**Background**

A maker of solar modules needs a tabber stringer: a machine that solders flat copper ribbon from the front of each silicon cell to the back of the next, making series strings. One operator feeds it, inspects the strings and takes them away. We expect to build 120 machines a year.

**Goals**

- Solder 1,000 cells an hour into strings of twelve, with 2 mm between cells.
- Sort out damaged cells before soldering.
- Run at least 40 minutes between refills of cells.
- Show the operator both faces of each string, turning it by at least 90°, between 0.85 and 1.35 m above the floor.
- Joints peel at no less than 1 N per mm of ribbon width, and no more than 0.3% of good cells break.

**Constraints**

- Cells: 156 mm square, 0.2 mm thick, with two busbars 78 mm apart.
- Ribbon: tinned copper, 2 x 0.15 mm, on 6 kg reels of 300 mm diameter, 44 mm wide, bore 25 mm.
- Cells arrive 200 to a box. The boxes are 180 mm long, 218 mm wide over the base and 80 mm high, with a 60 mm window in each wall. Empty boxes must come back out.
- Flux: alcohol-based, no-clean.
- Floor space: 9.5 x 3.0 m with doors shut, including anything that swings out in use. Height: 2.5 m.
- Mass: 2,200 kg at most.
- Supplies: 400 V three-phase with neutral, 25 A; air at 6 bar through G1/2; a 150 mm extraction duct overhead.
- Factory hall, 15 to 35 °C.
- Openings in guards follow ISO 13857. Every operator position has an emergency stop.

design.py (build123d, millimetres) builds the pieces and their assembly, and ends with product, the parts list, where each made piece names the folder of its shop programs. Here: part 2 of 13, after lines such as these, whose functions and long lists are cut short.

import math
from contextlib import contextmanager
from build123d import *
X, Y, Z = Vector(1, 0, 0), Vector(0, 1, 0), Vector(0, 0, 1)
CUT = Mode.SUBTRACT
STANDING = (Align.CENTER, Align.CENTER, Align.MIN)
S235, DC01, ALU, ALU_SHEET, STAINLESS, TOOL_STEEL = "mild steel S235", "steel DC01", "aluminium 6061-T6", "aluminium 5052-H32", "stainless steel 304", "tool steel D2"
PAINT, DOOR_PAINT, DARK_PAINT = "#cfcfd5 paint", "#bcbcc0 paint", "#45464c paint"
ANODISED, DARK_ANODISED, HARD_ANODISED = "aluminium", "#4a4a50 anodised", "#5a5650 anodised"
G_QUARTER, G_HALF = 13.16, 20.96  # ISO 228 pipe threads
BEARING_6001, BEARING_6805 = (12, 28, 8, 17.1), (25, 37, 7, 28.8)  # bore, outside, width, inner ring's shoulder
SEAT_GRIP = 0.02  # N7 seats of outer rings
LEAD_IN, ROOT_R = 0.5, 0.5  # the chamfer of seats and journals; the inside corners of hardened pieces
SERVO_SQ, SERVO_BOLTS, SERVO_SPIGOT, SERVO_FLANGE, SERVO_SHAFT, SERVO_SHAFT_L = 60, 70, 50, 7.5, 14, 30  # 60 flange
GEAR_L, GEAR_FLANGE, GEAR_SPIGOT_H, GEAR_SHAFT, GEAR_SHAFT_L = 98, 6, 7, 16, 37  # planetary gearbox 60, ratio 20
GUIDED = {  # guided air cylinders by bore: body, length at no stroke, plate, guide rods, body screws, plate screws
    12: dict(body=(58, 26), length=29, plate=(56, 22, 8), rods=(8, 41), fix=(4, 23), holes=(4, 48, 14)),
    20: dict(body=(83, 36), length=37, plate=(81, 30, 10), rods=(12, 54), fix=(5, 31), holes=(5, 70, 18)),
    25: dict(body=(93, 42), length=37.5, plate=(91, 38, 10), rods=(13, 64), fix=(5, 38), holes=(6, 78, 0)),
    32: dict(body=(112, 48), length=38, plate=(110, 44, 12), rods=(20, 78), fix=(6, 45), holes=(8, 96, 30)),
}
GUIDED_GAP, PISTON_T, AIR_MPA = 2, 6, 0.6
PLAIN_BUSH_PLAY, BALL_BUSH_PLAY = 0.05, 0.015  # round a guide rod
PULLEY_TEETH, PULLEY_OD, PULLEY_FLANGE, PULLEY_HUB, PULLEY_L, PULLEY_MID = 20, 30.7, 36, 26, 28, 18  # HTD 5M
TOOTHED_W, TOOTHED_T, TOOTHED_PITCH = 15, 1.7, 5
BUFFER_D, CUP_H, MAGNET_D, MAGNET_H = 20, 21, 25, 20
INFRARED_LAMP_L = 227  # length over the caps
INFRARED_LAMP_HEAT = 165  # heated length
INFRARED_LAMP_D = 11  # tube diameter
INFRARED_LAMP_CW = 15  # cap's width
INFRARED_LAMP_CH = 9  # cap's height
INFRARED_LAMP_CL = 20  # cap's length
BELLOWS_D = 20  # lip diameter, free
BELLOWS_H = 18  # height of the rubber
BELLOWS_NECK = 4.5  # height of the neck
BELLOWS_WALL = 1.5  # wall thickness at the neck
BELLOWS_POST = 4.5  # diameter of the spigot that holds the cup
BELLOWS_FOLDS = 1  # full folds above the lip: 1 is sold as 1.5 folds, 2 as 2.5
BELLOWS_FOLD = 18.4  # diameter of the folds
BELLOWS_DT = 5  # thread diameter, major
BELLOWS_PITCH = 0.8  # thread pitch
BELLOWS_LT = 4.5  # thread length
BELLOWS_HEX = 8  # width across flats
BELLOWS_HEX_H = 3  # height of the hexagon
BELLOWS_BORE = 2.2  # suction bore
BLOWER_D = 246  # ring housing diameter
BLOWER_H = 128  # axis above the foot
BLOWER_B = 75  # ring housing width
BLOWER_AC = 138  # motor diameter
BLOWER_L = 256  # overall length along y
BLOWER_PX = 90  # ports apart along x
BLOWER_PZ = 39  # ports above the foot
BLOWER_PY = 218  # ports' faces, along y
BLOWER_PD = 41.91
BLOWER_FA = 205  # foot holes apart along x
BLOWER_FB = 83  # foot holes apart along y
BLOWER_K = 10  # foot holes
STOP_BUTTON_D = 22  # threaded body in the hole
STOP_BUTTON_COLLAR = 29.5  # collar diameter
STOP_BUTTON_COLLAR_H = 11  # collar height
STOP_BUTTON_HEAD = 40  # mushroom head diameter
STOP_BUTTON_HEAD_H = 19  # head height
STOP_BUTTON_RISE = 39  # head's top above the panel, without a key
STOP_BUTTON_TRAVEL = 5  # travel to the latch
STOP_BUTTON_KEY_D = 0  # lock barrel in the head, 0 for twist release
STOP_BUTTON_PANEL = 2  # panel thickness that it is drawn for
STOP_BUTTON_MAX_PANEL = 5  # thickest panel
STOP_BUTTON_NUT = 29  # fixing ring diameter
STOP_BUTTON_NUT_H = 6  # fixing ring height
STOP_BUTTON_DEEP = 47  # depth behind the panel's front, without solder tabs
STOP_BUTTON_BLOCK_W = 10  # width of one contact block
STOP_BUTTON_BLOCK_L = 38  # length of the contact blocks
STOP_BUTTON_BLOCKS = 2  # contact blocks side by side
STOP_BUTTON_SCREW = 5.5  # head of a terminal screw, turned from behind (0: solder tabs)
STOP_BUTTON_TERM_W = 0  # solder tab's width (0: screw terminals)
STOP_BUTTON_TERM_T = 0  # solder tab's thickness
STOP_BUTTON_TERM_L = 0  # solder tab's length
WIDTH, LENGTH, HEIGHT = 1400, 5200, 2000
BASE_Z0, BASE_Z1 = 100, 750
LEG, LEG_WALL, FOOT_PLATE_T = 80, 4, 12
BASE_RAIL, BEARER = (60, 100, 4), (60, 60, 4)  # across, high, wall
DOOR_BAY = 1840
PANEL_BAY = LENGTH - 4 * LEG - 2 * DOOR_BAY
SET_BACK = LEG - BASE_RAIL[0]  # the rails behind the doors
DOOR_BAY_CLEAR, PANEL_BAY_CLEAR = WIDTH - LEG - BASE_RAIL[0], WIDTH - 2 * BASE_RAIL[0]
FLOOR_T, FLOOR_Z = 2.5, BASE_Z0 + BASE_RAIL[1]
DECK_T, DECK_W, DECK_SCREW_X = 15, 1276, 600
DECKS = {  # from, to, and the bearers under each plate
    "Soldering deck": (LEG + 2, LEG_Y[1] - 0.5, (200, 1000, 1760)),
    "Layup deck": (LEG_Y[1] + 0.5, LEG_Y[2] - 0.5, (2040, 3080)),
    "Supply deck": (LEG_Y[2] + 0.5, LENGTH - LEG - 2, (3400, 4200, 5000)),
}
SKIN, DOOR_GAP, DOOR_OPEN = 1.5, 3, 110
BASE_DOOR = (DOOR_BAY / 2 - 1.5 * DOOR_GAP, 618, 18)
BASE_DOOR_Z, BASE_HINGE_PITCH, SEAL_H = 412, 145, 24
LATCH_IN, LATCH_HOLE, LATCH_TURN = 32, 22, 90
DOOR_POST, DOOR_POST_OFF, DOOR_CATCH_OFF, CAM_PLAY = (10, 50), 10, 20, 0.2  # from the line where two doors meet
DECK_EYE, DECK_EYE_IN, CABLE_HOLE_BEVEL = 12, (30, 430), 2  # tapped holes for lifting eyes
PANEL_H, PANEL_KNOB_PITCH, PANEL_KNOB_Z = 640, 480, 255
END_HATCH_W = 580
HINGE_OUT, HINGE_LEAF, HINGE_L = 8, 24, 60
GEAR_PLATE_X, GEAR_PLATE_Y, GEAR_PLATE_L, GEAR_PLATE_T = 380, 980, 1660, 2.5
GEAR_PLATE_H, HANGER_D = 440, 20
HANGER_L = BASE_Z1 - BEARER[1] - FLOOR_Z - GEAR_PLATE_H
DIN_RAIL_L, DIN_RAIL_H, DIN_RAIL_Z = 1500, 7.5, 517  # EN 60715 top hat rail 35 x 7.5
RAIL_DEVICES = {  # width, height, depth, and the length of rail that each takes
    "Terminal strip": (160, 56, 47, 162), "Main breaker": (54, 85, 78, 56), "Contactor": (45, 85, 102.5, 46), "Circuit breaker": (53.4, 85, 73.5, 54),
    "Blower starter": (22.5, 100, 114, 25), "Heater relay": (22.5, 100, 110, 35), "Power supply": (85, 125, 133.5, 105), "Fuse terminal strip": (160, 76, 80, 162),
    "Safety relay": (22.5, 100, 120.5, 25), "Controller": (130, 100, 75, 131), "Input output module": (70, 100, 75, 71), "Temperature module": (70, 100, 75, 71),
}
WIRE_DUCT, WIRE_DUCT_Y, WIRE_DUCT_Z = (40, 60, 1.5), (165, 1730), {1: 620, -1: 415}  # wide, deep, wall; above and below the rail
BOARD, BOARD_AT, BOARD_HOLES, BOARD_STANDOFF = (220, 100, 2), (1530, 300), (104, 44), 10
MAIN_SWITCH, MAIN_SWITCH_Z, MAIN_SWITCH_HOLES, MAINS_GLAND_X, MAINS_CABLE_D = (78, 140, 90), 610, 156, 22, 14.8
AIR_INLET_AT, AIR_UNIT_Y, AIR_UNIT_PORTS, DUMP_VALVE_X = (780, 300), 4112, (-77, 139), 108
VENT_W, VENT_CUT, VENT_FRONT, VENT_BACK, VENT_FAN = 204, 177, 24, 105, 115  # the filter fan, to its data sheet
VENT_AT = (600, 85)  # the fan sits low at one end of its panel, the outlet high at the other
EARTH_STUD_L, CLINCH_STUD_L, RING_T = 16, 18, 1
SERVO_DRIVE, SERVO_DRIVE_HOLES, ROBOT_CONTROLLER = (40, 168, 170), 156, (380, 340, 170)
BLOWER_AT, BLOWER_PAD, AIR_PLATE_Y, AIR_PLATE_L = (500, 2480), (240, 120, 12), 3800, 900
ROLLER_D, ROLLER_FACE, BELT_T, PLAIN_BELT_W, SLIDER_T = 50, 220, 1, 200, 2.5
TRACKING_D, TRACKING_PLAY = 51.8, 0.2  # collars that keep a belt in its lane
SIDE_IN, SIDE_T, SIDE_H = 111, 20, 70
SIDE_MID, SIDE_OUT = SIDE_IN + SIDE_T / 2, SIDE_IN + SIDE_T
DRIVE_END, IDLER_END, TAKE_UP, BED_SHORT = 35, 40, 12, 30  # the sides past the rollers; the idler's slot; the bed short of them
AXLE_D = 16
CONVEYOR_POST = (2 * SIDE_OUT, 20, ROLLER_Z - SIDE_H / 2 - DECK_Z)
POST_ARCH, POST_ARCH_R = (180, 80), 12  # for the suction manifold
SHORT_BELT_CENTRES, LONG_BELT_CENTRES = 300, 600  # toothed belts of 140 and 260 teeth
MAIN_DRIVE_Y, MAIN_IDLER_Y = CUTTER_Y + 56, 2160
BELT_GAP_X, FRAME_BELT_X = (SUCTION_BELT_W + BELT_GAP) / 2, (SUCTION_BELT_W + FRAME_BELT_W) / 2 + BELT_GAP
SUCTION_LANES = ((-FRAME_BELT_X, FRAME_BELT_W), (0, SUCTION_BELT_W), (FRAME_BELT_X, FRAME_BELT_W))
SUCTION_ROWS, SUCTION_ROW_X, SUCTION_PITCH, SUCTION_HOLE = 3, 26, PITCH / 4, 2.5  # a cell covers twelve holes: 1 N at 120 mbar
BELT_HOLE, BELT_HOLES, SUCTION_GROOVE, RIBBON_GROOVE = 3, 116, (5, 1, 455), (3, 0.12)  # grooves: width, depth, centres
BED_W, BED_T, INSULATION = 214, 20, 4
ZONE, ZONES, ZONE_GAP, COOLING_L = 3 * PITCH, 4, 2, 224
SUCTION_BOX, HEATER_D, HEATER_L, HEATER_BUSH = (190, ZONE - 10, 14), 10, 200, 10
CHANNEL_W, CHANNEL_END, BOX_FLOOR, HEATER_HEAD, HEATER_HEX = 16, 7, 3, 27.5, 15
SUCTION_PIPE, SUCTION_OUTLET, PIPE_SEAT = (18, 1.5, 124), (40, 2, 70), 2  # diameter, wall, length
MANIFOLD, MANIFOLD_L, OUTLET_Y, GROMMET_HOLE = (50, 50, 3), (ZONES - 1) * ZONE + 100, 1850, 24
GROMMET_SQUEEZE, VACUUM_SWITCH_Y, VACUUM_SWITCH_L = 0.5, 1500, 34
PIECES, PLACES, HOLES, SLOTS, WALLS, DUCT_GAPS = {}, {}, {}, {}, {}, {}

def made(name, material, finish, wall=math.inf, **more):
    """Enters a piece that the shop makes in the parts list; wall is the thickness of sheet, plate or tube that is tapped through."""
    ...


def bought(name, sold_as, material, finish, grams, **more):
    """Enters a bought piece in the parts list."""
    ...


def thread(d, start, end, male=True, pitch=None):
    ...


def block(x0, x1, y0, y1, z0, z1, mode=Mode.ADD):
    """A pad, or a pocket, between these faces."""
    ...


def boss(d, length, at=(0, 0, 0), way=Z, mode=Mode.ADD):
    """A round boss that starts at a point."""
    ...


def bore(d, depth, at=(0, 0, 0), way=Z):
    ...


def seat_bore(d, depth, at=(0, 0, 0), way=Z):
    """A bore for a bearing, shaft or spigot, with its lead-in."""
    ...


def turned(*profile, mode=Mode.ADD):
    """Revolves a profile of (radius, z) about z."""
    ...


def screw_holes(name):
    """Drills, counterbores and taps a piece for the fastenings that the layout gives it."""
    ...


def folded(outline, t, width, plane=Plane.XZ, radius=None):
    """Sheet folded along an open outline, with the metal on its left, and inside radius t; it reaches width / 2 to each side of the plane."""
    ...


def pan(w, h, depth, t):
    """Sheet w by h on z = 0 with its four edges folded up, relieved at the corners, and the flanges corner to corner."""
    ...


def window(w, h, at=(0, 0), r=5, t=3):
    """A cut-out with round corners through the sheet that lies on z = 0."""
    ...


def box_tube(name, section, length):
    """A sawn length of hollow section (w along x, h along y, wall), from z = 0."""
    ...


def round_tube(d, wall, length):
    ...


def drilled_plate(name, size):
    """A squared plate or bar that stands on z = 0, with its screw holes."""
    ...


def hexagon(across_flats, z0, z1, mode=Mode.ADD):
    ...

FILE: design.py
def guided_body(name, size, stroke, play=PLAIN_BUSH_PLAY):
    """Body of a guided cylinder: the front face lies on z = 0."""
    g = GUIDED[size]
    length = g["length"] + stroke
    with BuildPart() as body:
        with BuildSketch():
            RectangleRounded(*g["body"], 3)
            with GridLocations(g["rods"][1], 1, 2, 1):
                Circle(g["rods"][0] / 2 + play, mode=CUT)
        extrude(amount=-length)
        bore(size, stroke + PISTON_T, (0, 0, -12), -Z)
        bore(size / 2 + 0.1, 12, way=-Z)
        screw_holes(name)
    return body.part


def guided_plate(name, size, stroke):
    """Its tool plate with the guide rods, rod and piston, drawn in."""
    g = GUIDED[size]
    with BuildPart() as slide:
        with Locations((0, 0, GUIDED_GAP)):
            Box(*g["plate"], align=STANDING)
        for s in (-1, 1):
            boss(g["rods"][0], g["length"] + stroke, (s * g["rods"][1] / 2, 0, GUIDED_GAP), -Z)
        boss(size / 2, GUIDED_GAP + 12 + stroke, (0, 0, GUIDED_GAP), -Z)
        boss(size - 0.2, PISTON_T, (0, 0, -12 - stroke), -Z)
        screw_holes(name)
    return slide.part


def pulley_rim():
    turned((0, 8), (PULLEY_FLANGE / 2, 8), (PULLEY_FLANGE / 2, 9.5), (PULLEY_OD / 2, 9.5), (PULLEY_OD / 2, PULLEY_L - 1.5), (PULLEY_FLANGE / 2, PULLEY_L - 1.5), (PULLEY_FLANGE / 2, PULLEY_L), (0, PULLEY_L))
    with Locations((0, 0, PULLEY_MID)):
        with PolarLocations(PULLEY_OD / 2 - 0.6, PULLEY_TEETH, 9):
            Cylinder(1.55, PULLEY_L - 11, mode=CUT)


@bought("Timing pulley", "timing pulley HTD 5M, 20 teeth, 15 mm belt, bore 14", "aluminium 6061", ANODISED, 42)
def make_timing_pulley():
    with BuildPart() as pulley:
        pulley_rim()
        boss(PULLEY_HUB, 8)
        bore(SERVO_SHAFT, PULLEY_L)
        screw_holes("Timing pulley")
    return pulley.part


def endless_belt(centres, inside, t, width):
    """A belt round two wheels that lie on x, either side of the origin."""
    with BuildPart() as belt:
        with BuildSketch():
            SlotCenterToCenter(centres, inside + 2 * t)
            SlotCenterToCenter(centres, inside, mode=CUT)
        extrude(amount=width / 2, both=True)
    return belt.part


@bought("End buffer", "rubber buffer 20 x 20, stud M6", "rubber", "black rubber", 14, threads=[thread(6, (0, 0, 0), (0, 0, -9))])
def make_end_buffer():
    with BuildPart() as buffer:
        boss(BUFFER_D, 20)
        boss(6, 9, way=-Z)
    return buffer.part


@bought("Holding magnet", "holding electromagnet 25 x 20, 24 V 4 W, 50 N, M4, screw terminals", "steel", "zinc steel", 55)
def make_holding_magnet():
    with BuildPart() as magnet:
        boss(MAGNET_D, MAGNET_H, way=-Z)
        screw_holes("Holding magnet")
    return magnet.part


def drag_chain(name, high, wide, radius, fixed_run, moving_run, link):
    """The fixed run lies on z = 0 from x = 0 toward +x, bends up, and comes back as the moving run."""
    with BuildPart() as chain:
        for wall, mode in ((0, Mode.ADD), (2.5, CUT)):
            with BuildSketch(Plane.XZ):
                with Locations((fixed_run, radius + high / 2)):
                    Circle(radius + high / 2 - wall)
                    Circle(radius - high / 2 + wall, mode=CUT)
                    Rectangle(2 * radius, 4 * radius, align=(Align.MAX, Align.CENTER), mode=CUT)
                for run, z in ((fixed_run, high / 2), (moving_run, 2 * radius + high / 2)):
                    with Locations((fixed_run - run / 2, z)):
                        Rectangle(run, high - 2 * wall)
            extrude(amount=wide / 2 - 1.6 * wall, both=True, mode=mode)
        block(0, link, 4 - wide / 2, wide / 2 - 4, 2.5, high, CUT)  # the end bracket is open above its screws
        for run, z in ((fixed_run - link, high), (moving_run, 2 * radius + high)):
            for k in range(int(run // link)):
                block(fixed_run - k * link - 12, fixed_run - k * link - 6, 4 - wide / 2, wide / 2 - 4, z - 3, z, CUT)  # gaps between the cross bars
        screw_holes(name)
    return chain.part


# ---- Units that are drawn to their data sheets
def make_infrared_lamp_tube():
    with BuildPart() as tube:
        with Locations(Rot(0, 90, 0)):
            Cylinder(INFRARED_LAMP_D / 2, INFRARED_LAMP_L - 2 * INFRARED_LAMP_CL - 16)
            Cylinder(INFRARED_LAMP_D / 2 - 1, INFRARED_LAMP_HEAT, mode=Mode.SUBTRACT)
            Cylinder(0.8, INFRARED_LAMP_HEAT)  # filament
        with Locations((INFRARED_LAMP_L / 2 - INFRARED_LAMP_CL - 5, 0, 0), (INFRARED_LAMP_CL + 5 - INFRARED_LAMP_L / 2, 0, 0)):
            Box(10, INFRARED_LAMP_D, 3)  # pinched seals
    return tube.part


def make_infrared_lamp_caps():
    with BuildPart() as caps:
        with Locations(((INFRARED_LAMP_L - INFRARED_LAMP_CL) / 2, 0, 0), ((INFRARED_LAMP_CL - INFRARED_LAMP_L) / 2, 0, 0)):
            Box(INFRARED_LAMP_CL, INFRARED_LAMP_CW, INFRARED_LAMP_CH)
        chamfer(caps.edges().filter_by(Axis.X), 1.5)
    return caps.part


def bellows_fitting():
    up, down = (Align.CENTER, Align.CENTER, Align.MIN), (Align.CENTER, Align.CENTER, Align.MAX)
    with BuildPart() as fitting:
        with BuildSketch():
            RegularPolygon(BELLOWS_HEX / 2, 6, major_radius=False)
        extrude(amount=-BELLOWS_HEX_H)
        Cylinder(BELLOWS_DT / 2, BELLOWS_LT, align=up)
        chamfer(fitting.faces().sort_by(Axis.Z)[-1].edges(), BELLOWS_PITCH * 0.6)
        Cylinder(BELLOWS_POST / 2, BELLOWS_HEX_H + BELLOWS_NECK, align=down)  # the spigot in the cup's neck
        Cylinder(BELLOWS_BORE / 2, 100, mode=Mode.SUBTRACT)
    return fitting.part


def make_bellows_cup():
    top, r = -BELLOWS_HEX_H, BELLOWS_POST / 2 + BELLOWS_WALL
    pitch = (BELLOWS_H - BELLOWS_NECK) / (BELLOWS_FOLDS + 0.6)
    outside = [(r, top), (r, top - BELLOWS_NECK)]
    for k in range(BELLOWS_FOLDS):  # out to the fold, in to the next waist
        z = top - BELLOWS_NECK - k * pitch
        outside += [(BELLOWS_FOLD / 2, z - 0.45 * pitch), (BELLOWS_FOLD / 2, z - 0.55 * pitch), (r + 0.12 * BELLOWS_D, z - pitch)]
    outside += [(BELLOWS_D / 2, top - BELLOWS_H)]
    with BuildPart() as cup:
        with BuildSketch(Plane.XZ):
            with BuildLine():
                Polyline(*outside, *[(x - BELLOWS_WALL, z) for x, z in reversed(outside)], close=True)
            make_face()
        revolve(axis=Axis.Z)
        add(bellows_fitting())
    return cup.part


def make_blower_housing():
    low, wide = (Align.CENTER, Align.CENTER, Align.MIN), min(BLOWER_PD / 2 + 8, BLOWER_PZ - 5, BLOWER_PX / 2 - 2)
    with BuildPart() as housing:
        with Locations(Location((0, 0, BLOWER_H), (-90, 0, 0))):
            Cylinder(BLOWER_D / 2, BLOWER_B, align=low)
        fillet(housing.edges(), 0.3 * BLOWER_B)
        with Locations(Location((0, 0, BLOWER_H), (-90, 0, 0))):
            Cylinder(0.3 * BLOWER_D, 12, mode=Mode.SUBTRACT)  # dished cover
            Cylinder(0.12 * BLOWER_D, 8, align=low)  # bearing cap
        with Locations(*[Location((s * BLOWER_PX / 2, 0.4 * BLOWER_B, BLOWER_PZ), (-90, 0, 0)) for s in (-1, 1)]):
            Cylinder(wide, BLOWER_PY - 0.4 * BLOWER_B, align=low)  # silencers
        with Locations((0, BLOWER_B + 20 + BLOWER_FB / 2, 0)):
            Box(BLOWER_FA + 2.5 * BLOWER_K, BLOWER_FB + 2.5 * BLOWER_K, 5, align=low)  # foot plate
            Box(BLOWER_PX, BLOWER_FB, BLOWER_PZ - 0.5 * wide, align=low)
            with GridLocations(BLOWER_FA, BLOWER_FB, 2, 2):
                Cylinder(BLOWER_K / 2, 20, mode=Mode.SUBTRACT)
        with Locations(*[Location((s * BLOWER_PX / 2, BLOWER_PY, BLOWER_PZ), (90, 0, 0)) for s in (-1, 1)]):
            Cylinder(BLOWER_PD / 2, 18, align=low, mode=Mode.SUBTRACT)
            Cylinder(0.4 * BLOWER_PD, BLOWER_PY - BLOWER_B, align=low, mode=Mode.SUBTRACT)
        with Locations(Location((0, BLOWER_B, BLOWER_H), (-90, 0, 0))):
            Cylinder(BLOWER_AC / 2 + 1, BLOWER_L, align=low, mode=Mode.SUBTRACT)  # the motor's room
    return housing.part


def make_blower_motor():
    long = BLOWER_L - BLOWER_B
    with BuildPart() as motor:
        with BuildSketch():
            Circle(BLOWER_AC * 0.44)
            with PolarLocations(BLOWER_AC * 0.45, 24, 7.5):
                Rectangle(BLOWER_AC * 0.08, BLOWER_AC * 0.02)
        extrude(amount=0.7 * long)
        with Locations((0, 0, 0.7 * long)):
            Cylinder(0.49 * BLOWER_AC, 0.3 * long, align=(Align.CENTER, Align.CENTER, Align.MIN))  # fan cowl
        with Locations((0, -0.4 * BLOWER_AC, 0.38 * long)):
            Box(0.5 * BLOWER_AC, 0.35 * BLOWER_AC, 0.45 * long, align=(Align.CENTER, Align.MAX, Align.CENTER))  # terminal box
    return motor.part.moved(Location((0, BLOWER_B, BLOWER_H), (-90, 0, 0)))


def make_stop_button_body():
    with BuildPart() as body:
        Cylinder(STOP_BUTTON_COLLAR / 2, STOP_BUTTON_COLLAR_H, align=(Align.CENTER, Align.CENTER, Align.MIN))
        fillet(body.edges().group_by(Axis.Z)[-1], 1.2)
        Cylinder(STOP_BUTTON_D / 2, STOP_BUTTON_MAX_PANEL + STOP_BUTTON_NUT_H + 2, rotation=(180, 0, 0), align=(Align.CENTER, Align.CENTER, Align.MIN))
        with Locations((0, 0, STOP_BUTTON_COLLAR_H)):
            Cylinder(0.41 * STOP_BUTTON_D + 0.15, 2 * STOP_BUTTON_TRAVEL + 2, mode=Mode.SUBTRACT)  # the head's stem slides here
    return body.part


def make_stop_button_head():
    with BuildPart() as head:
        with Locations((0, 0, STOP_BUTTON_RISE - STOP_BUTTON_HEAD_H / 2)):
            Cylinder(STOP_BUTTON_HEAD / 2, STOP_BUTTON_HEAD_H)
        fillet(head.edges().group_by(Axis.Z)[-1], 0.5 * STOP_BUTTON_HEAD_H)
        fillet(head.edges().group_by(Axis.Z)[0], 1.5)
        with Locations((0, 0, STOP_BUTTON_COLLAR_H - 0.8)):
            Cylinder(0.41 * STOP_BUTTON_D, STOP_BUTTON_RISE - STOP_BUTTON_COLLAR_H - 2, align=(Align.CENTER, Align.CENTER, Align.MIN))
        if STOP_BUTTON_KEY_D:
            with Locations((0, 0, STOP_BUTTON_RISE - 1)):
                Cylinder(STOP_BUTTON_KEY_D / 2, 5, align=(Align.CENTER, Align.CENTER, Align.MIN))
            with Locations((0, 0, STOP_BUTTON_RISE + 4)):
                Box(2, 0.55 * STOP_BUTTON_KEY_D, 6, mode=Mode.SUBTRACT)  # keyway
        else:
            with BuildSketch(Plane.XY.offset(STOP_BUTTON_RISE)):  # arrows that show the way to turn
                for a in (0, 120, 240):
                    SlotArc(CenterArc((0, 0), 0.19 * STOP_BUTTON_HEAD, a, 60), 0.035 * STOP_BUTTON_HEAD)
                    with Locations(Location((0.19 * STOP_BUTTON_HEAD * math.cos(math.radians(a)), 0.19 * STOP_BUTTON_HEAD * math.sin(math.radians(a)), 0), (0, 0, a + 30))):
                        RegularPolygon(0.07 * STOP_BUTTON_HEAD, 3)
            extrude(amount=-0.7, mode=Mode.SUBTRACT)
    return head.part


def make_stop_button_nut():
    with BuildPart() as nut:
        with Locations((0, 0, -STOP_BUTTON_PANEL - STOP_BUTTON_NUT_H / 2)):
            Cylinder(STOP_BUTTON_NUT / 2, STOP_BUTTON_NUT_H)
            with PolarLocations(STOP_BUTTON_NUT / 2, 12):
                Cylinder(0.05 * STOP_BUTTON_NUT, STOP_BUTTON_NUT_H, mode=Mode.SUBTRACT)
            Cylinder(STOP_BUTTON_D / 2, STOP_BUTTON_NUT_H, mode=Mode.SUBTRACT)
    return nut.part


def make_stop_button_contacts():
    top = -STOP_BUTTON_MAX_PANEL - STOP_BUTTON_NUT_H - 2
    with BuildPart() as contacts:
        with Locations((0, 0, top - 3)):
            Box(STOP_BUTTON_COLLAR, STOP_BUTTON_COLLAR, 6)  # coupling on the body's end
        fillet(contacts.edges().filter_by(Axis.Z), 2)
        with Locations((0, 0, (top - 6 - STOP_BUTTON_DEEP) / 2)):
            with GridLocations(STOP_BUTTON_BLOCK_W, 0, STOP_BUTTON_BLOCKS, 1):
                Box(STOP_BUTTON_BLOCK_W - 0.3, STOP_BUTTON_BLOCK_L, STOP_BUTTON_DEEP + top - 6)
        if STOP_BUTTON_SCREW:
            with GridLocations(STOP_BUTTON_BLOCK_W, STOP_BUTTON_BLOCK_L, STOP_BUTTON_BLOCKS, 2):
                with Locations((0, 0, 8 - STOP_BUTTON_DEEP)):
                    Box(4.5, 12, 4.5, mode=Mode.SUBTRACT)  # the wire goes in at the block's end
            with GridLocations(STOP_BUTTON_BLOCK_W, STOP_BUTTON_BLOCK_L - 10, STOP_BUTTON_BLOCKS, 2):
                with Locations((0, 0, -STOP_BUTTON_DEEP)):
                    Cylinder(STOP_BUTTON_SCREW / 2 + 0.5, 6, mode=Mode.SUBTRACT)
                with Locations((0, 0, 2.2 - STOP_BUTTON_DEEP)):
                    Cylinder(STOP_BUTTON_SCREW / 2, 2.4)  # terminal screw, sunk
                with Locations((0, 0, 1 - STOP_BUTTON_DEEP)):
                    Box(STOP_BUTTON_SCREW, 1, 1.6, mode=Mode.SUBTRACT)
        else:
            with Locations((0, 0, -STOP_BUTTON_DEEP - STOP_BUTTON_TERM_L / 2)):
                with GridLocations(STOP_BUTTON_BLOCK_W, STOP_BUTTON_BLOCK_L - 1.6 * STOP_BUTTON_TERM_W, STOP_BUTTON_BLOCKS, 2):
                    Box(STOP_BUTTON_TERM_W, STOP_BUTTON_TERM_T, STOP_BUTTON_TERM_L)
    return contacts.part


IR_LAMP, BELLOWS_CUP = "infrared lamp 500 W, 235 V, heated 165, 227 long", "bellows suction cup 20 mm, 1.5 folds, silicone, M5 male, 11 N"
BLOWER, STOP_BUTTON = "side channel blower 0.4 kW, 80 m3/h, 130 mbar, G1 1/4", "emergency stop button 22 mm, 40 mm head, twist release, 2 NC"
bought("Infrared lamp tube", IR_LAMP, "quartz glass", "clear", 20)
bought("Infrared lamp caps", IR_LAMP, "ceramic", "white", 10)
bought("Bellows cup", BELLOWS_CUP, "silicone rubber", "translucent white", 3.4, flexible=True, threads=[thread(5, (0, 0, 0), (0, 0, BELLOWS_LT))])
bought("Blower housing", BLOWER, "aluminium", "grey paint", 4800,
       threads=[{"male": False, "d": BLOWER_PD, "pitch": 2.309, "from": [x, BLOWER_PY, BLOWER_PZ], "to": [x, BLOWER_PY - 18, BLOWER_PZ]} for x in (-BLOWER_PX / 2, BLOWER_PX / 2)])  # G1 1/4
bought("Blower motor", BLOWER, "aluminium and steel", "grey paint", 5200)
bought("Stop button body", STOP_BUTTON, "pa6", "black plastic", 14, threads=[thread(22, (0, 0, -13), (0, 0, -0.5))])
bought("Stop button head", STOP_BUTTON, "pa6", "red plastic", 14)
bought("Stop button nut", STOP_BUTTON, "pa6", "grey plastic", 4, threads=[thread(22, (0, 0, -8), (0, 0, -2), male=False)])
bought("Stop button contacts", STOP_BUTTON, "pa6", "grey plastic", 28)


# ---- Base
@made("Base leg", S235, PAINT)
def make_base_leg():
    return box_tube("Base leg", (LEG, LEG, LEG_WALL), BASE_Z1 - BASE_Z0 - FOOT_PLATE_T)


@made("Switch leg", S235, PAINT, wall=LEG_WALL)
def make_switch_leg():
    return box_tube("Switch leg", (LEG, LEG, LEG_WALL), BASE_Z1 - BASE_Z0 - FOOT_PLATE_T)


@made("Base foot plate", S235, PAINT, wall=FOOT_PLATE_T)
def make_base_foot_plate():
    return drilled_plate("Base foot plate", (LEG, LEG, FOOT_PLATE_T))


@made("Door bay rail", S235, PAINT, wall=BASE_RAIL[2])
def make_door_bay_rail():
    return box_tube("Door bay rail", BASE_RAIL, DOOR_BAY)


@made("Rear bay rail", S235, PAINT, wall=BASE_RAIL[2])
def make_rear_bay_rail():
    return box_tube("Rear bay rail", BASE_RAIL, DOOR_BAY)


@made("Middle bay rail", S235, PAINT, wall=BASE_RAIL[2])
def make_middle_bay_rail():
    return box_tube("Middle bay rail", BASE_RAIL, PANEL_BAY)


@made("Base end rail", S235, PAINT, wall=BASE_RAIL[2])
def make_base_end_rail():
    return box_tube("Base end rail", BASE_RAIL, WIDTH - 2 * LEG)


@made("Base cross rail", S235, PAINT)
def make_base_cross_rail():
    return box_tube("Base cross rail", BASE_RAIL, WIDTH - 2 * LEG)


@made("Deck bearer", S235, PAINT, wall=BEARER[2])
def make_deck_bearer():
    return box_tube("Deck bearer", BEARER, DOOR_BAY_CLEAR)


@made("Middle deck bearer", S235, PAINT, wall=BEARER[2])
def make_middle_deck_bearer():
    return box_tube("Middle deck bearer", BEARER, PANEL_BAY_CLEAR)


def floor_pan(name, w, length):
    with BuildPart() as floor:
        pan(w, length, 40, FLOOR_T)
        screw_holes(name)
    return floor.part


@made("Floor pan", DC01, PAINT, wall=FLOOR_T)
def make_floor_pan():
    return floor_pan("Floor pan", DOOR_BAY_CLEAR, DOOR_BAY)


@made("Supply floor pan", DC01, PAINT, wall=FLOOR_T)
def make_supply_floor_pan():
    return floor_pan("Supply floor pan", DOOR_BAY_CLEAR, DOOR_BAY)


@made("Middle floor pan", DC01, PAINT, wall=FLOOR_T)
def make_middle_floor_pan():
    return floor_pan("Middle floor pan", PANEL_BAY_CLEAR, PANEL_BAY)


def deck_plate(name):
    start, end, _ = DECKS[name]
    with BuildPart() as deck:
        Box(DECK_W, end - start, DECK_T, align=STANDING)
        screw_holes(name)
        chamfer(deck.edges().filter_by(GeomType.CIRCLE).filter_by(lambda edge: edge.radius >= 10), CABLE_HOLE_BEVEL)  # where lines pass
    return deck.part


@made("Soldering deck", "aluminium tooling plate", ANODISED, wall=DECK_T)
def make_soldering_deck():
    return deck_plate("Soldering deck")


@made("Layup deck", "aluminium tooling plate", ANODISED, wall=DECK_T)
def make_layup_deck():
    return deck_plate("Layup deck")


@made("Supply deck", "aluminium tooling plate", ANODISED, wall=DECK_T)
def make_supply_deck():
    return deck_plate("Supply deck")


def base_panel(name, w, vents=()):
    """It laps on the rails above and below; its ends are folded in between them."""
    with BuildPart() as panel:
        folded([(-w / 2, 20), (-w / 2, 0), (w / 2, 0), (w / 2, 20)], SKIN, BASE_Z1 - BASE_Z0 - 2 * BASE_RAIL[1] - 10)
        Box(w - 5 * SKIN, PANEL_H, SKIN, align=STANDING)
        for at in vents:
            window(VENT_CUT + 0.5, VENT_CUT + 0.5, at, r=1)
        screw_holes(name)
    return panel.part


@made("Middle panel", DC01, DOOR_PAINT)
def make_middle_panel():
    return base_panel("Middle panel", PANEL_BAY - 2)


@made("Rear panel", DC01, DOOR_PAINT)
def make_rear_panel():
    return base_panel("Rear panel", DOOR_BAY - 2)


@made("Vent panel", DC01, DOOR_PAINT)
def make_vent_panel():
    return base_panel("Vent panel", DOOR_BAY - 2, [(s * VENT_AT[0], -s * VENT_AT[1]) for s in (1, -1)])


def vent_grille(fan):
    with BuildPart() as grille:
        Box(VENT_W, VENT_W, VENT_FRONT, align=STANDING)
        chamfer(grille.edges().group_by(Axis.Z)[-1], VENT_FRONT * 0.4)
        Box(VENT_CUT - 1, VENT_CUT - 1, 18, align=(Align.CENTER, Align.CENTER, Align.MAX))
        side, behind = VENT_CUT / 2 - 0.5, -SKIN - 0.1
        for s in (-1, 1):  # a sprung latch on each side snaps behind the panel
            block(s * (side - 4), s * side, -12, 12, -15, 0, CUT)
            with BuildSketch(Plane.XZ):
                Polygon(*[(s * (side + out), z) for out, z in ((-1.5, -15), (0, -15), (0, -8), (1.1, behind - 1), (1.1, behind), (-1.5, behind))[::s]], align=None)
            extrude(amount=10, both=True)
        if fan:
            Box(VENT_FAN + 8, VENT_FAN + 8, VENT_BACK, align=(Align.CENTER, Align.CENTER, Align.MAX))
            with Locations((0, 0, -VENT_BACK)):
                Cylinder(VENT_FAN / 2, VENT_BACK - 14, align=STANDING, mode=CUT)
                Cylinder(VENT_FAN / 5, VENT_BACK - 14, align=STANDING)  # motor
        with Locations((0, 0, VENT_FRONT)):
            with GridLocations(1, 12, 1, int(VENT_CUT * 0.85 // 12)):
                Box(VENT_CUT * 0.85, 6, VENT_FRONT, mode=CUT)  # louvres
    return grille.part


@bought("Cabinet filter fan", "cabinet filter fan, cut-out 177, 105 m3/h, 230 V 19 W", "abs v0", "light grey plastic", 1300)
def make_cabinet_filter_fan():
    return vent_grille(True)


@bought("Cabinet outlet filter", "cabinet outlet filter, cut-out 177", "abs v0", "light grey plastic", 350)
def make_cabinet_outlet_filter():
    return vent_grille(False)


@made("End panel", DC01, PAINT)
def make_end_panel():
    return base_panel("End panel", WIDTH - 2 * LEG - END_HATCH_W - 2)


@made("Socket panel", DC01, PAINT)
def make_socket_panel():
    return base_panel("Socket panel", WIDTH - 2 * LEG - END_HATCH_W - 2)


@made("End hatch", DC01, PAINT)
def make_end_hatch():
    return base_panel("End hatch", END_HATCH_W - 2)


def base_door(latched):
    with BuildPart() as door:
        pan(*BASE_DOOR, SKIN)
        if latched:
            bore(LATCH_HOLE + 0.3, SKIN, (BASE_DOOR[0] / 2 - LATCH_IN, 0, 0))
    return door.part


@made("Base door", DC01, DOOR_PAINT)
def make_base_door():
    return base_door(False)


@made("Latch door", DC01, DOOR_PAINT)
def make_latch_door():
    return base_door(True)


@bought("Door seal", "self-adhesive EPDM sponge strip 24 x 18", "foam", "black rubber", 130)
def make_door_seal():
    with BuildPart() as seal:
        Box(SET_BACK - 2, DOOR_BAY - 4, SEAL_H, align=STANDING)
    return seal.part


@made("Door post", S235, PAINT, wall=DOOR_POST[0])
def make_door_post():
    return drilled_plate("Door post", (*DOOR_POST, BASE_Z1 - BASE_Z0 - 2 * BASE_RAIL[1]))


@bought("Door catch", "magnetic door catch 20, 60 N, stud M6", "steel", "zinc steel", 42, threads=[thread(6, (0, 0, 0), (0, 0, -8))])
def make_door_catch():
    with BuildPart() as catch:
        boss(20, SET_BACK - SKIN)
        boss(6, 8, way=-Z)
    return catch.part


LATCH = "quarter-turn handle latch 34 x 170 with key lock, detent and cam, barrel M22"
CAM_Z = SET_BACK + DOOR_POST[0] + CAM_PLAY


@bought("Door latch", LATCH, "zinc", "black paint", 110, threads=[thread(LATCH_HOLE, (0, 0, 0), (0, 0, 16))])
def make_door_latch():
    with BuildPart() as latch:
        with BuildSketch():
            RectangleRounded(34, 170, 10)
        extrude(amount=-10)
        boss(LATCH_HOLE, 16)
        boss(18, CAM_Z - 0.1)
        bore(12.1, CAM_Z + 10, (0, 0, -10))
    return latch.part


@bought("Door latch handle", LATCH, "zinc", "black paint", 70)
def make_door_latch_handle():
    with BuildPart() as handle:
        with BuildSketch(Plane.XY.offset(-10.05)):
            SlotOverall(150, 20, rotation=90)
        extrude(amount=-8)
        boss(12, CAM_Z + 11, (0, 0, -11))
        block(-4, 4, -4, 4, CAM_Z, CAM_Z + 4)
        boss(14, 9, (0, 0, -10.05), -Z)  # lock barrel
        block(-1, 1, -4, 4, -20, -14, CUT)
    return handle.part


@bought("Door latch cam", LATCH, "steel", "zinc steel", 22)
def make_door_latch_cam():
    with BuildPart() as cam:  # it turns behind the door post
        with BuildSketch(Plane.XY.offset(CAM_Z)):
            with Locations((14, 0)):
                SlotCenterToCenter(28, 18)
            Rectangle(8, 8, mode=CUT)
        extrude(amount=4)
    return cam.part


@bought("Panel nut", "panel nut M22 x 1.5", "zinc", "zinc steel", 10, threads=[thread(22, (0, 0, 0), (0, 0, 5), male=False)])
def make_panel_nut():
    with BuildPart() as nut:
        hexagon(27, 0, 5)
        bore(22, 5)
    return nut.part


def hinge_frame_leaf():
    """The pin lies on z; the leaves sit on the plane x = HINGE_OUT."""
    with BuildPart() as leaf:
        block(HINGE_OUT - 3, HINGE_OUT, -HINGE_LEAF, -0.5, -HINGE_L / 2, HINGE_L / 2)
        Cylinder(6.5, HINGE_L)
        Cylinder(6.8, HINGE_L / 2 + 0.2, mode=CUT)
        Cylinder(3, HINGE_L)
    return leaf.part


def hinge_door_leaf():
    with BuildPart() as leaf:
        block(HINGE_OUT - 3, HINGE_OUT, 7, HINGE_LEAF, -HINGE_L / 2, HINGE_L / 2)
        block(HINGE_OUT - 3, HINGE_OUT, 0.5, 7, -HINGE_L / 4, HINGE_L / 4)
        Cylinder(6.5, HINGE_L / 2)
        with Locations(Rot(0, 0, -DOOR_OPEN)):
            block(0, HINGE_OUT - 3, -13, 0, -HINGE_L / 4, HINGE_L / 4)  # the lug that stops the door on the frame leaf
        Cylinder(3.05, HINGE_L, mode=CUT)
    return leaf.part


@bought("Black hinge frame leaf", "weld-on stop hinge 60 x 48, 110 degrees, black", "steel", "black paint", 70)
def make_black_hinge_frame_leaf():
    return hinge_frame_leaf()


@bought("Black hinge door leaf", "weld-on stop hinge 60 x 48, 110 degrees, black", "steel", "black paint", 60)
def make_black_hinge_door_leaf():
    return hinge_door_leaf()


@bought("Hinge frame leaf", "weld-on stop hinge 60 x 48, 110 degrees", "steel", DOOR_PAINT, 70)
def make_hinge_frame_leaf():
    return hinge_frame_leaf()


@bought("Hinge door leaf", "weld-on stop hinge 60 x 48, 110 degrees", "steel", DOOR_PAINT, 60)
def make_hinge_door_leaf():
    return hinge_door_leaf()


# ---- Switchgear and air set
def mounting_plate(name, length):
    with BuildPart() as plate:
        folded([(40, GEAR_PLATE_H), (0, GEAR_PLATE_H), (0, 0), (40, 0)], GEAR_PLATE_T, length)
        screw_holes(name)
    return plate.part


@made("Switchgear plate", "galvanised steel DX51D", "zinc steel", wall=GEAR_PLATE_T)
def make_switchgear_plate():
    return mounting_plate("Switchgear plate", GEAR_PLATE_L)


@made("Air set plate", "galvanised steel DX51D", "zinc steel", wall=GEAR_PLATE_T)
def make_air_set_plate():
    return mounting_plate("Air set plate", AIR_PLATE_L)


@made("Plate hanger", ALU, ANODISED)
def make_plate_hanger():
    with BuildPart() as hanger:
        boss(HANGER_D, HANGER_L)
        screw_holes("Plate hanger")
    return hanger.part


@made("Blower pad", S235, PAINT, wall=BLOWER_PAD[2])
def make_blower_pad():
    return drilled_plate("Blower pad", BLOWER_PAD)


@bought("Mounting rail", "top hat rail EN 60715 35 x 7.5, 1500 long", "steel", "zinc steel", 500)
def make_mounting_rail():
    with BuildPart() as rail:
        block(-DIN_RAIL_L / 2, DIN_RAIL_L / 2, -13.5, 13.5, -7.5, 0)
        block(-DIN_RAIL_L / 2, DIN_RAIL_L / 2, -17.5, 17.5, -1, 0)
        block(-DIN_RAIL_L / 2, DIN_RAIL_L / 2, -12.5, 12.5, -6.5, 0, CUT)
        screw_holes("Mounting rail")
    return rail.part


def rail_device(name):
    """The rail's flanges lie on z = 0; two claws snap behind them."""
    w, h, deep, _ = RAIL_DEVICES[name]
    with BuildPart() as device:
        block(-w / 2, w / 2, -h / 2, h / 2, -5, 0.65 * deep - 5)
        block(-w / 2, w / 2, -0.28 * h, 0.28 * h, -5, deep - 5)
        block(-w, w, -17.55, 17.55, -1.05, 0, CUT)
        block(-w, w, -16.9, 16.9, -5, 0, CUT)
    return device.part


@bought("Main breaker", "circuit breaker 3-pole C25, 400 V", "PA6", "grey plastic", 330)
def make_main_breaker():
    return rail_device("Main breaker")


@bought("Circuit breaker", "circuit breaker 3-pole C13 400 V", "PA6", "light grey plastic", 330)
def make_circuit_breaker():
    return rail_device("Circuit breaker")


@bought("Contactor", "snap-on safety contactor with mirror contact, three poles of 25 A, 24 V coil", "PA6", "grey plastic", 530)
def make_contactor():
    return rail_device("Contactor")


@bought("Blower starter", "hybrid motor starter with overload trip, 400 V 2.4 A, control 24 V", "PA6", "grey plastic", 220)
def make_blower_starter():
    return rail_device("Blower starter")


@bought("Heater relay", "solid state relay 20 A 230 V on its heat sink, control 24 V", "aluminium", "black plastic", 260)
def make_heater_relay():
    return rail_device("Heater relay")


@bought("Power supply", "rail power supply 24 V 20 A 480 W", "aluminium", ANODISED, 1400)
def make_power_supply():
    return rail_device("Power supply")


@bought("Safety relay", "safety relay 24 V", "PA6", "#e0c020 plastic", 200)
def make_safety_relay():
    return rail_device("Safety relay")


@bought("Controller", "PLC CPU with five bus ports, 14 in, 10 out, 130 wide, 24 V", "PC", "dark grey plastic", 520)
def make_controller():
    return rail_device("Controller")


@bought("Input output module", "PLC input and output module, 16 in, 24 out, 70 wide, 24 V", "PC", "dark grey plastic", 310)
def make_input_output_module():
    return rail_device("Input output module")


@bought("Temperature module", "PLC temperature control module, 8 channels, 70 wide, 24 V", "PC", "dark grey plastic", 310)
def make_temperature_module():
    return rail_device("Temperature module")


@bought("Terminal strip", "strip of 30 push-in rail terminals to 6 mm2, with bridges and end stops", "PA6", "grey plastic", 260)
def make_terminal_strip():
    return rail_device("Terminal strip")


@bought("Fuse terminal strip", "strip of 30 two-tier push-in rail terminals, eight with a 4 A fuse, with bridges and end stops", "PA6", "grey plastic", 420)
def make_fuse_terminal_strip():
    return rail_device("Fuse terminal strip")


def wire_duct(name, length):
    """Slotted duct with its lid on, along x; fingers are broken out where wires leave, and where another duct meets it."""
    w, deep, wall = WIRE_DUCT
    with BuildPart() as duct:
        Box(length, w, deep, align=STANDING)
        block(-length, length, wall - w / 2, w / 2 - wall, wall, deep - wall, CUT)
        for side in (-1, 1):
            with BuildSketch(Plane.XZ.offset(side * (2 * wall - w / 2))):
                with Locations((0, deep / 2 + 3)), GridLocations(25, 1, int(length // 25) - 1, 1):
                    Rectangle(5, deep - 18)
                gaps = [(x, wide) for x, hand, wide in DUCT_GAPS.get(name, ()) if hand == side]
                for size in sorted({wide for _, wide in gaps}):
                    with Locations(*[(x, deep / 2) for x, wide in gaps if wide == size]):
                        Rectangle(size, deep - 8)
            extrude(amount=-side * w, mode=CUT)
    return duct.part


DUCT_L, SIDE_DUCT_L = WIRE_DUCT_Y[1] - WIRE_DUCT_Y[0], WIRE_DUCT_Z[1] - WIRE_DUCT_Z[-1] - WIRE_DUCT[0]


@bought("Upper wire duct", f"self-adhesive slotted wiring duct 40 x 60 with lid, {DUCT_L} long", "PVC", "grey plastic", 560)
def make_upper_wire_duct():
    return wire_duct("Upper wire duct", DUCT_L)


@bought("Lower wire duct", f"self-adhesive slotted wiring duct 40 x 60 with lid, cut to {DUCT_L}", "PVC", "grey plastic", 540)
def make_lower_wire_duct():
    return wire_duct("Lower wire duct", DUCT_L)


@bought("Side wire duct", f"self-adhesive slotted wiring duct 40 x 60 with lid, {SIDE_DUCT_L} long", "PVC", "grey plastic", 60)
def make_side_wire_duct():
    return wire_duct("Side wire duct", SIDE_DUCT_L)


@made("Interface board", "FR4", "green")
def make_interface_board():
    with BuildPart() as board:  # sixteen sensor inputs and four magnet drivers
        with BuildSketch():
            RectangleRounded(*BOARD[:2], 3)
        extrude(amount=BOARD[2])
        screw_holes("Interface board")
    return board.part


@bought("Board standoff", "hexagon standoff M3 x 10, male and female", "brass", "nickel", 2, threads=[thread(3, (0, 0, 0), (0, 0, -6))])
def make_board_standoff():
    with BuildPart() as standoff:
        hexagon(5.5, 0, BOARD_STANDOFF)
        boss(3, 6, way=-Z)
        screw_holes("Board standoff")
    return standoff.part


ISOLATOR = "enclosed main switch 3-pole 40 A 400 V, handle for three padlocks, with N and PE terminals, an M25 gland and a rear entry sleeve"


@bought("Main switch", ISOLATOR, "PC", "#e0c020 plastic", 480)
def make_main_switch():
    w, h, deep = MAIN_SWITCH
    with BuildPart() as switch:
        with BuildSketch():
            RectangleRounded(w, h, 2)
        extrude(amount=deep)
        Box(30, MAIN_SWITCH_HOLES + 14, 4, align=STANDING)
        boss(30, 24, (MAINS_GLAND_X, -h / 2, deep / 2), -Y)  # the supply's gland
        boss(25, LEG + 5, (0, 0, 0), -Z)  # the sleeve that leads the cable through the leg
        bore(20, LEG + 5, (0, 0, 0), -Z)
        bore(10.2, 15, (0, 0, deep), -Z)
        screw_holes("Main switch")
    return switch.part


@bought("Main switch handle", ISOLATOR, "PA6", "red plastic", 25)
def make_main_switch_handle():
    with BuildPart() as handle:
        with BuildSketch():
            SlotOverall(62, 14)
        extrude(amount=28)
        boss(50, 8)
        boss(10, 14, way=-Z)
    return handle.part


@bought("Earth stud", "weld stud M6 x 16, copper flashed", "steel", "copper", 4, threads=[thread(6, (0, 0, 1), (0, 0, EARTH_STUD_L))])
def make_earth_stud():
    with BuildPart() as stud:  # its flange is masked for coating, and takes the ring terminal
        boss(13, 1)
        boss(6, EARTH_STUD_L)
    return stud.part

@bought("Base earth stud", "self-clinching stud M6 x 18, heavy head", "steel", "zinc steel", 4, threads=[thread(6, (0, 0, 1.5), (0, 0, 1 - FLOOR_T + CLINCH_STUD_L))])
def make_base_earth_stud():
    with BuildPart() as stud:  # pressed in from below; the pan is masked round it, and takes the ring terminal
        boss(9.4, 1.3, (0, 0, 1 - FLOOR_T), -Z)
        boss(6.05, FLOOR_T, (0, 0, 1 - FLOOR_T))
        boss(6, CLINCH_STUD_L, (0, 0, 1 - FLOOR_T))
    return stud.part


@bought("Earth nut", "ISO7040 M6", "steel", "zinc steel", 3)
def make_earth_nut():
    with BuildPart() as nut:
        hexagon(10, 0, 5.2)
        turned((0, 0), (5, 0), (5.8, 0.64), (5.8, 4.56), (5, 5.2), (0, 5.2), mode=Mode.INTERSECT)
        turned((0, 5.2), (4.7, 5.2), (4.7, 6.3), (4, 7), (0, 7))
        bore(6, 7)
    return nut.part


@bought("Air unit fitting", "push-in fitting for a 12 mm hose, G1/2 male", "brass", "nickel", 45, threads=[thread(G_HALF, (0, 0, 0), (0, 0, -10))])
def make_air_unit_fitting():
    with BuildPart() as fitting:
        boss(G_HALF, 10, way=-Z)
        hexagon(24, 0, 8)
        boss(20, 20)
        bore(7, 30, (0, 0, -10))
    return fitting.part


@bought("Air inlet", "bulkhead union, G1/2 female to a 12 mm push-in, neck M22", "brass", "nickel", 110,
        threads=[thread(22, (0, 0, 0), (0, 0, 14)), thread(G_HALF, (0, 0, -20), (0, 0, -6), male=False)])
def make_air_inlet():
    with BuildPart() as inlet:
        hexagon(27, -20, 0)
        boss(22, 14)
        bore(G_HALF, 14, (0, 0, -20))  # ISO 228 G1/2
        bore(7, 34, (0, 0, -20))
    return inlet.part


@bought("Servo drive", "servo drive 0.4 kW, 230 V, 2.8 A, safe torque off, 40 x 168 x 170", "aluminium and PC", "dark grey plastic", 1000)
def make_servo_drive():
    w, h, deep = SERVO_DRIVE
    with BuildPart() as unit:
        Box(w, h, 4, align=STANDING)
        Box(w, h - 24, deep, align=STANDING)
        screw_holes("Servo drive")
    return unit.part


@bought("Robot controller", "SCARA robot controller, 230 V 1.2 kW, safe torque off and safety-rated space limiting to ISO 10218-1", "steel", "light grey paint", 7500)
def make_robot_controller():
    with BuildPart() as unit:
        Box(*ROBOT_CONTROLLER, align=STANDING)
        Box(ROBOT_CONTROLLER[0] + 50, 120, 3, align=STANDING)
        screw_holes("Robot controller")
    return unit.part


@bought("Air service unit", "air service unit G1/2: lock-out valve, filter-regulator, 24 V safety dump and soft-start valve, pressure switch, 3000 L/min", "aluminium", "grey paint", 2100,
        threads=[thread(G_HALF, (x, 0, 50), (x - math.copysign(14, x), 0, 50), male=False) for x in AIR_UNIT_PORTS])
def make_air_service_unit():
    with BuildPart() as unit:
        block(-20, 20, -50, 50, 0, 3)
        block(-15, 15, -25, 25, 0, 15)
        block(*AIR_UNIT_PORTS, -30, 30, 15, 85)
        boss(50, 100, (38, 0, 50), Y)  # regulator knob
        boss(54, 147, (38, 0, 50), -Y)  # filter bowl
        boss(36, 60, (-42, 0, 50), Y)  # lock-out knob
        block(DUMP_VALVE_X - 15, DUMP_VALVE_X + 15, 0, 75, 30, 70)  # the dump valve's solenoid: without current it vents every cylinder
        boss(26, 85, (DUMP_VALVE_X, 0, 50), -Y)  # its silencer
        for x in AIR_UNIT_PORTS:
            bore(G_HALF, 14, (x, 0, 50), X * -math.copysign(1, x))  # ISO 228 G1/2
        screw_holes("Air service unit")
    return unit.part


@bought("Valve terminal", "valve terminal with twelve 5/2 solenoid valves and two ejectors, 24 V 1 W each", "aluminium", "#4f6ea6 paint", 2100)
def make_valve_terminal():
    with BuildPart() as unit:
        Box(310, 110, 25, align=STANDING)
        with GridLocations(19, 1, 14, 1):
            Box(18, 100, 62, align=STANDING)
        screw_holes("Valve terminal")
    return unit.part


# ---- What the conveyors share
def conveyor_side(name, hand, idler_y, high, motor=False):
    """Its origin lies on the drive roller's axis, in the inner face; hand is the way that its thickness goes along x."""
    run = math.copysign(1, idler_y)
    with BuildPart() as side:
        block(0, hand * SIDE_T, -run * DRIVE_END, idler_y + run * IDLER_END, -high / 2, high / 2)
        seat_bore(BEARING_6805[1] - SEAT_GRIP, BEARING_6805[2], way=X * hand)
        bore(BEARING_6805[1] - 3, SIDE_T, way=X * hand)
        if motor:
            seat_bore(SERVO_SPIGOT, GEAR_SPIGOT_H + 2, (hand * SIDE_T, 0, 0), X * -hand)
        screw_holes(name)
    return side.part


def drive_roller_body():
    """The roller along z, with a shoulder and a journal for a 6805 at each end."""
    r, end = BEARING_6805[0] / 2, SIDE_IN + BEARING_6805[2] + 1
    half = [(ROLLER_D / 2, ROLLER_FACE / 2), (r + 1.5, ROLLER_FACE / 2), (r + 1.5, SIDE_IN), (r, SIDE_IN), (r, end - LEAD_IN), (r - LEAD_IN, end), (0, end)]
    turned(*[(x, -z) for x, z in half[::-1]], *half)


def belt_lanes(face, lanes):
    """Collars on a roller along z, with a lane (middle, width) between them for each belt."""
    Cylinder(TRACKING_D / 2, face)
    for z, width in lanes:
        half = (width + TRACKING_PLAY) / 2
        turned((ROLLER_D / 2, z - half), (ROLLER_D, z - half), (ROLLER_D, z + half), (ROLLER_D / 2, z + half), mode=CUT)


@made("Idler roller", ALU, ANODISED)
def make_idler_roller():
    with BuildPart() as roller:
        Cylinder(ROLLER_D / 2, ROLLER_FACE)
        Cylinder(BEARING_6001[1] / 2 - 2, ROLLER_FACE, mode=CUT)
        for s in (-1, 1):
            seat_bore(BEARING_6001[1] - SEAT_GRIP, BEARING_6001[2], (0, 0, s * ROLLER_FACE / 2), Z * -s)
    return roller.part


@made("Idler axle", "stainless steel 303", "stainless steel")
def make_idler_axle():
    with BuildPart() as axle:
        Cylinder(BEARING_6001[0] / 2, 2 * SIDE_OUT - 2)
        chamfer(axle.edges().filter_by(GeomType.CIRCLE), 0.5)
        Cylinder(AXLE_D / 2, ROLLER_FACE - 2 * BEARING_6001[2])
        screw_holes("Idler axle")
    return axle.part


@made("Conveyor post", ALU, ANODISED)
def make_conveyor_post():
    with BuildPart() as post:
        Box(*CONVEYOR_POST, align=STANDING)
        with BuildSketch(Plane.XZ):
            RectangleRounded(POST_ARCH[0], 2 * POST_ARCH[1], POST_ARCH_R)
        extrude(amount=CONVEYOR_POST[1], both=True, mode=CUT)
        screw_holes("Conveyor post")
    return post.part


def slider_bed(name, length):
    with BuildPart() as bed:
        folded([(SIDE_IN, -8), (SIDE_IN, ROLLER_D / 2), (-SIDE_IN, ROLLER_D / 2), (-SIDE_IN, -8)], SLIDER_T, length)
        screw_holes(name)
    return bed.part


@bought("Short timing belt", "timing belt HTD 5M, 15 wide, endless, 700 long, 140 teeth", "rubber", "black rubber", 42, flexible=True)
def make_short_timing_belt():
    return endless_belt(SHORT_BELT_CENTRES, PULLEY_OD, TOOTHED_T, TOOTHED_W)  # drawn without its teeth


@bought("Cylinder 20x30 body", "guided air cylinder 20 x 30 on ball bushings, with two reed switches", "aluminium", ANODISED, 400)
def make_cylinder_20x30_body():
    return guided_body("Cylinder 20x30 body", 20, 30, BALL_BUSH_PLAY)


@bought("Cylinder 20x30 plate", "guided air cylinder 20 x 30 on ball bushings, with two reed switches", "steel", "steel", 330)
def make_cylinder_20x30_plate():
    return guided_plate("Cylinder 20x30 plate", 20, 30)


# ---- Suction conveyor
@made("Suction front side", ALU, ANODISED)
def make_suction_front_side():
    return conveyor_side("Suction front side", -1, MAIN_IDLER_Y - MAIN_DRIVE_Y, SIDE_H)


@made("Suction rear side", ALU, ANODISED)
def make_suction_rear_side():
    return conveyor_side("Suction rear side", 1, MAIN_IDLER_Y - MAIN_DRIVE_Y, SIDE_H, motor=True)


@made("Suction drive roller", ALU, ANODISED)
def make_suction_drive_roller():
    with BuildPart() as roller:
        drive_roller_body()
        belt_lanes(ROLLER_FACE, SUCTION_LANES)
        seat_bore(GEAR_SHAFT, 27, (0, 0, SIDE_IN + BEARING_6805[2] + 1), -Z)
        screw_holes("Suction drive roller")
    return roller.part


def bed_plate(name, length, suction):
    """The belts slide on it; neither cells nor ribbons touch it."""
    with BuildPart() as plate:
        Box(BED_W, length, BED_T, align=STANDING)
        if suction:
            with GridLocations(SUCTION_ROW_X, SUCTION_PITCH, SUCTION_ROWS, 12):
                Hole(SUCTION_HOLE / 2)
            with BuildSketch(Plane.XY.offset(BED_T)), GridLocations(SUCTION_ROW_X, 1, SUCTION_ROWS, 1):  # a groove under each row of the belt's holes keeps the suction on while it runs
                SlotCenterToCenter(SUCTION_GROOVE[2], SUCTION_GROOVE[0], rotation=90)
            extrude(amount=-SUCTION_GROOVE[1], mode=CUT)
        screw_holes(name)
    return plate.part


@made("Heated plate", ALU, HARD_ANODISED)
def make_heated_plate():
    return bed_plate("Heated plate", ZONE - ZONE_GAP, True)


@made("Cooling plate", ALU, HARD_ANODISED)
def make_cooling_plate():
    return bed_plate("Cooling plate", COOLING_L, False)


@made("Suction box", ALU, ANODISED)
def make_suction_box():
    w, length, h = SUCTION_BOX
    with BuildPart() as box:
        Box(w, length, h, align=STANDING)
        with BuildSketch(Plane.XY.offset(h)):  # a channel under each row of holes, and one across to join them
            with GridLocations(SUCTION_ROW_X, 1, SUCTION_ROWS, 1):
                SlotOverall(length - 2 * CHANNEL_END, CHANNEL_W, rotation=90)
            SlotCenterToCenter(2 * BELT_GAP_X, CHANNEL_W)
        extrude(amount=BOX_FLOOR - h, mode=CUT)
        screw_holes("Suction box")
    return box.part


@made("Suction pipe", "aluminium 6063-T6", ANODISED)
def make_suction_pipe():
    return round_tube(*SUCTION_PIPE)


@made("Suction manifold", "aluminium 6063-T6", ANODISED, wall=MANIFOLD[2])
def make_suction_manifold():
    return box_tube("Suction manifold", MANIFOLD, MANIFOLD_L)


@made("Suction outlet", "aluminium 6063-T6", ANODISED)
def make_suction_outlet():
    return round_tube(*SUCTION_OUTLET)


@bought("Manifold plug", "closed end plug for tube 50 x 50 x 3", "PA6", "black plastic", 14)
def make_manifold_plug():
    w, h, wall = MANIFOLD
    with BuildPart() as plug:
        for inset, length in ((0, -3), (wall + 0.05, 14)):
            with BuildSketch():
                RectangleRounded(w - 2 * inset, h - 2 * inset, 1.5 * wall)
            extrude(amount=length)
        Box(w - 11, h - 11, 14, align=STANDING, mode=CUT)
    return plug.part


@bought("Pipe grommet", "silicone sealing grommet for an 18 pipe, hole 24, wall 3", "silicone", "#a04838 plastic", 4, flexible=True)
def make_pipe_grommet():
    inner, hole, wall = SUCTION_PIPE[0] / 2 - GROMMET_SQUEEZE, GROMMET_HOLE / 2, MANIFOLD[2]
    with BuildPart() as grommet:
        turned((inner, 1), (inner + 1.5, 3), (hole + 3, 3), (hole + 3, 0), (hole, 0), (hole, -wall), (hole + 1, -wall), (hole - 1, -wall - 3), (inner, -wall - 3))
    return grommet.part


@bought("Vacuum switch", "electronic vacuum switch M5, 0 to -1 bar, PNP 24 V, 2 m lead", "brass", "nickel", 22, threads=[thread(5, (0, 0, 0), (0, 0, -4))])
def make_vacuum_switch():
    with BuildPart() as switch:
        boss(5, 4, way=-Z)
        hexagon(13, 0, 6)
        boss(12, VACUUM_SWITCH_L)
        bore(2, 8, (0, 0, -4))
    return switch.part
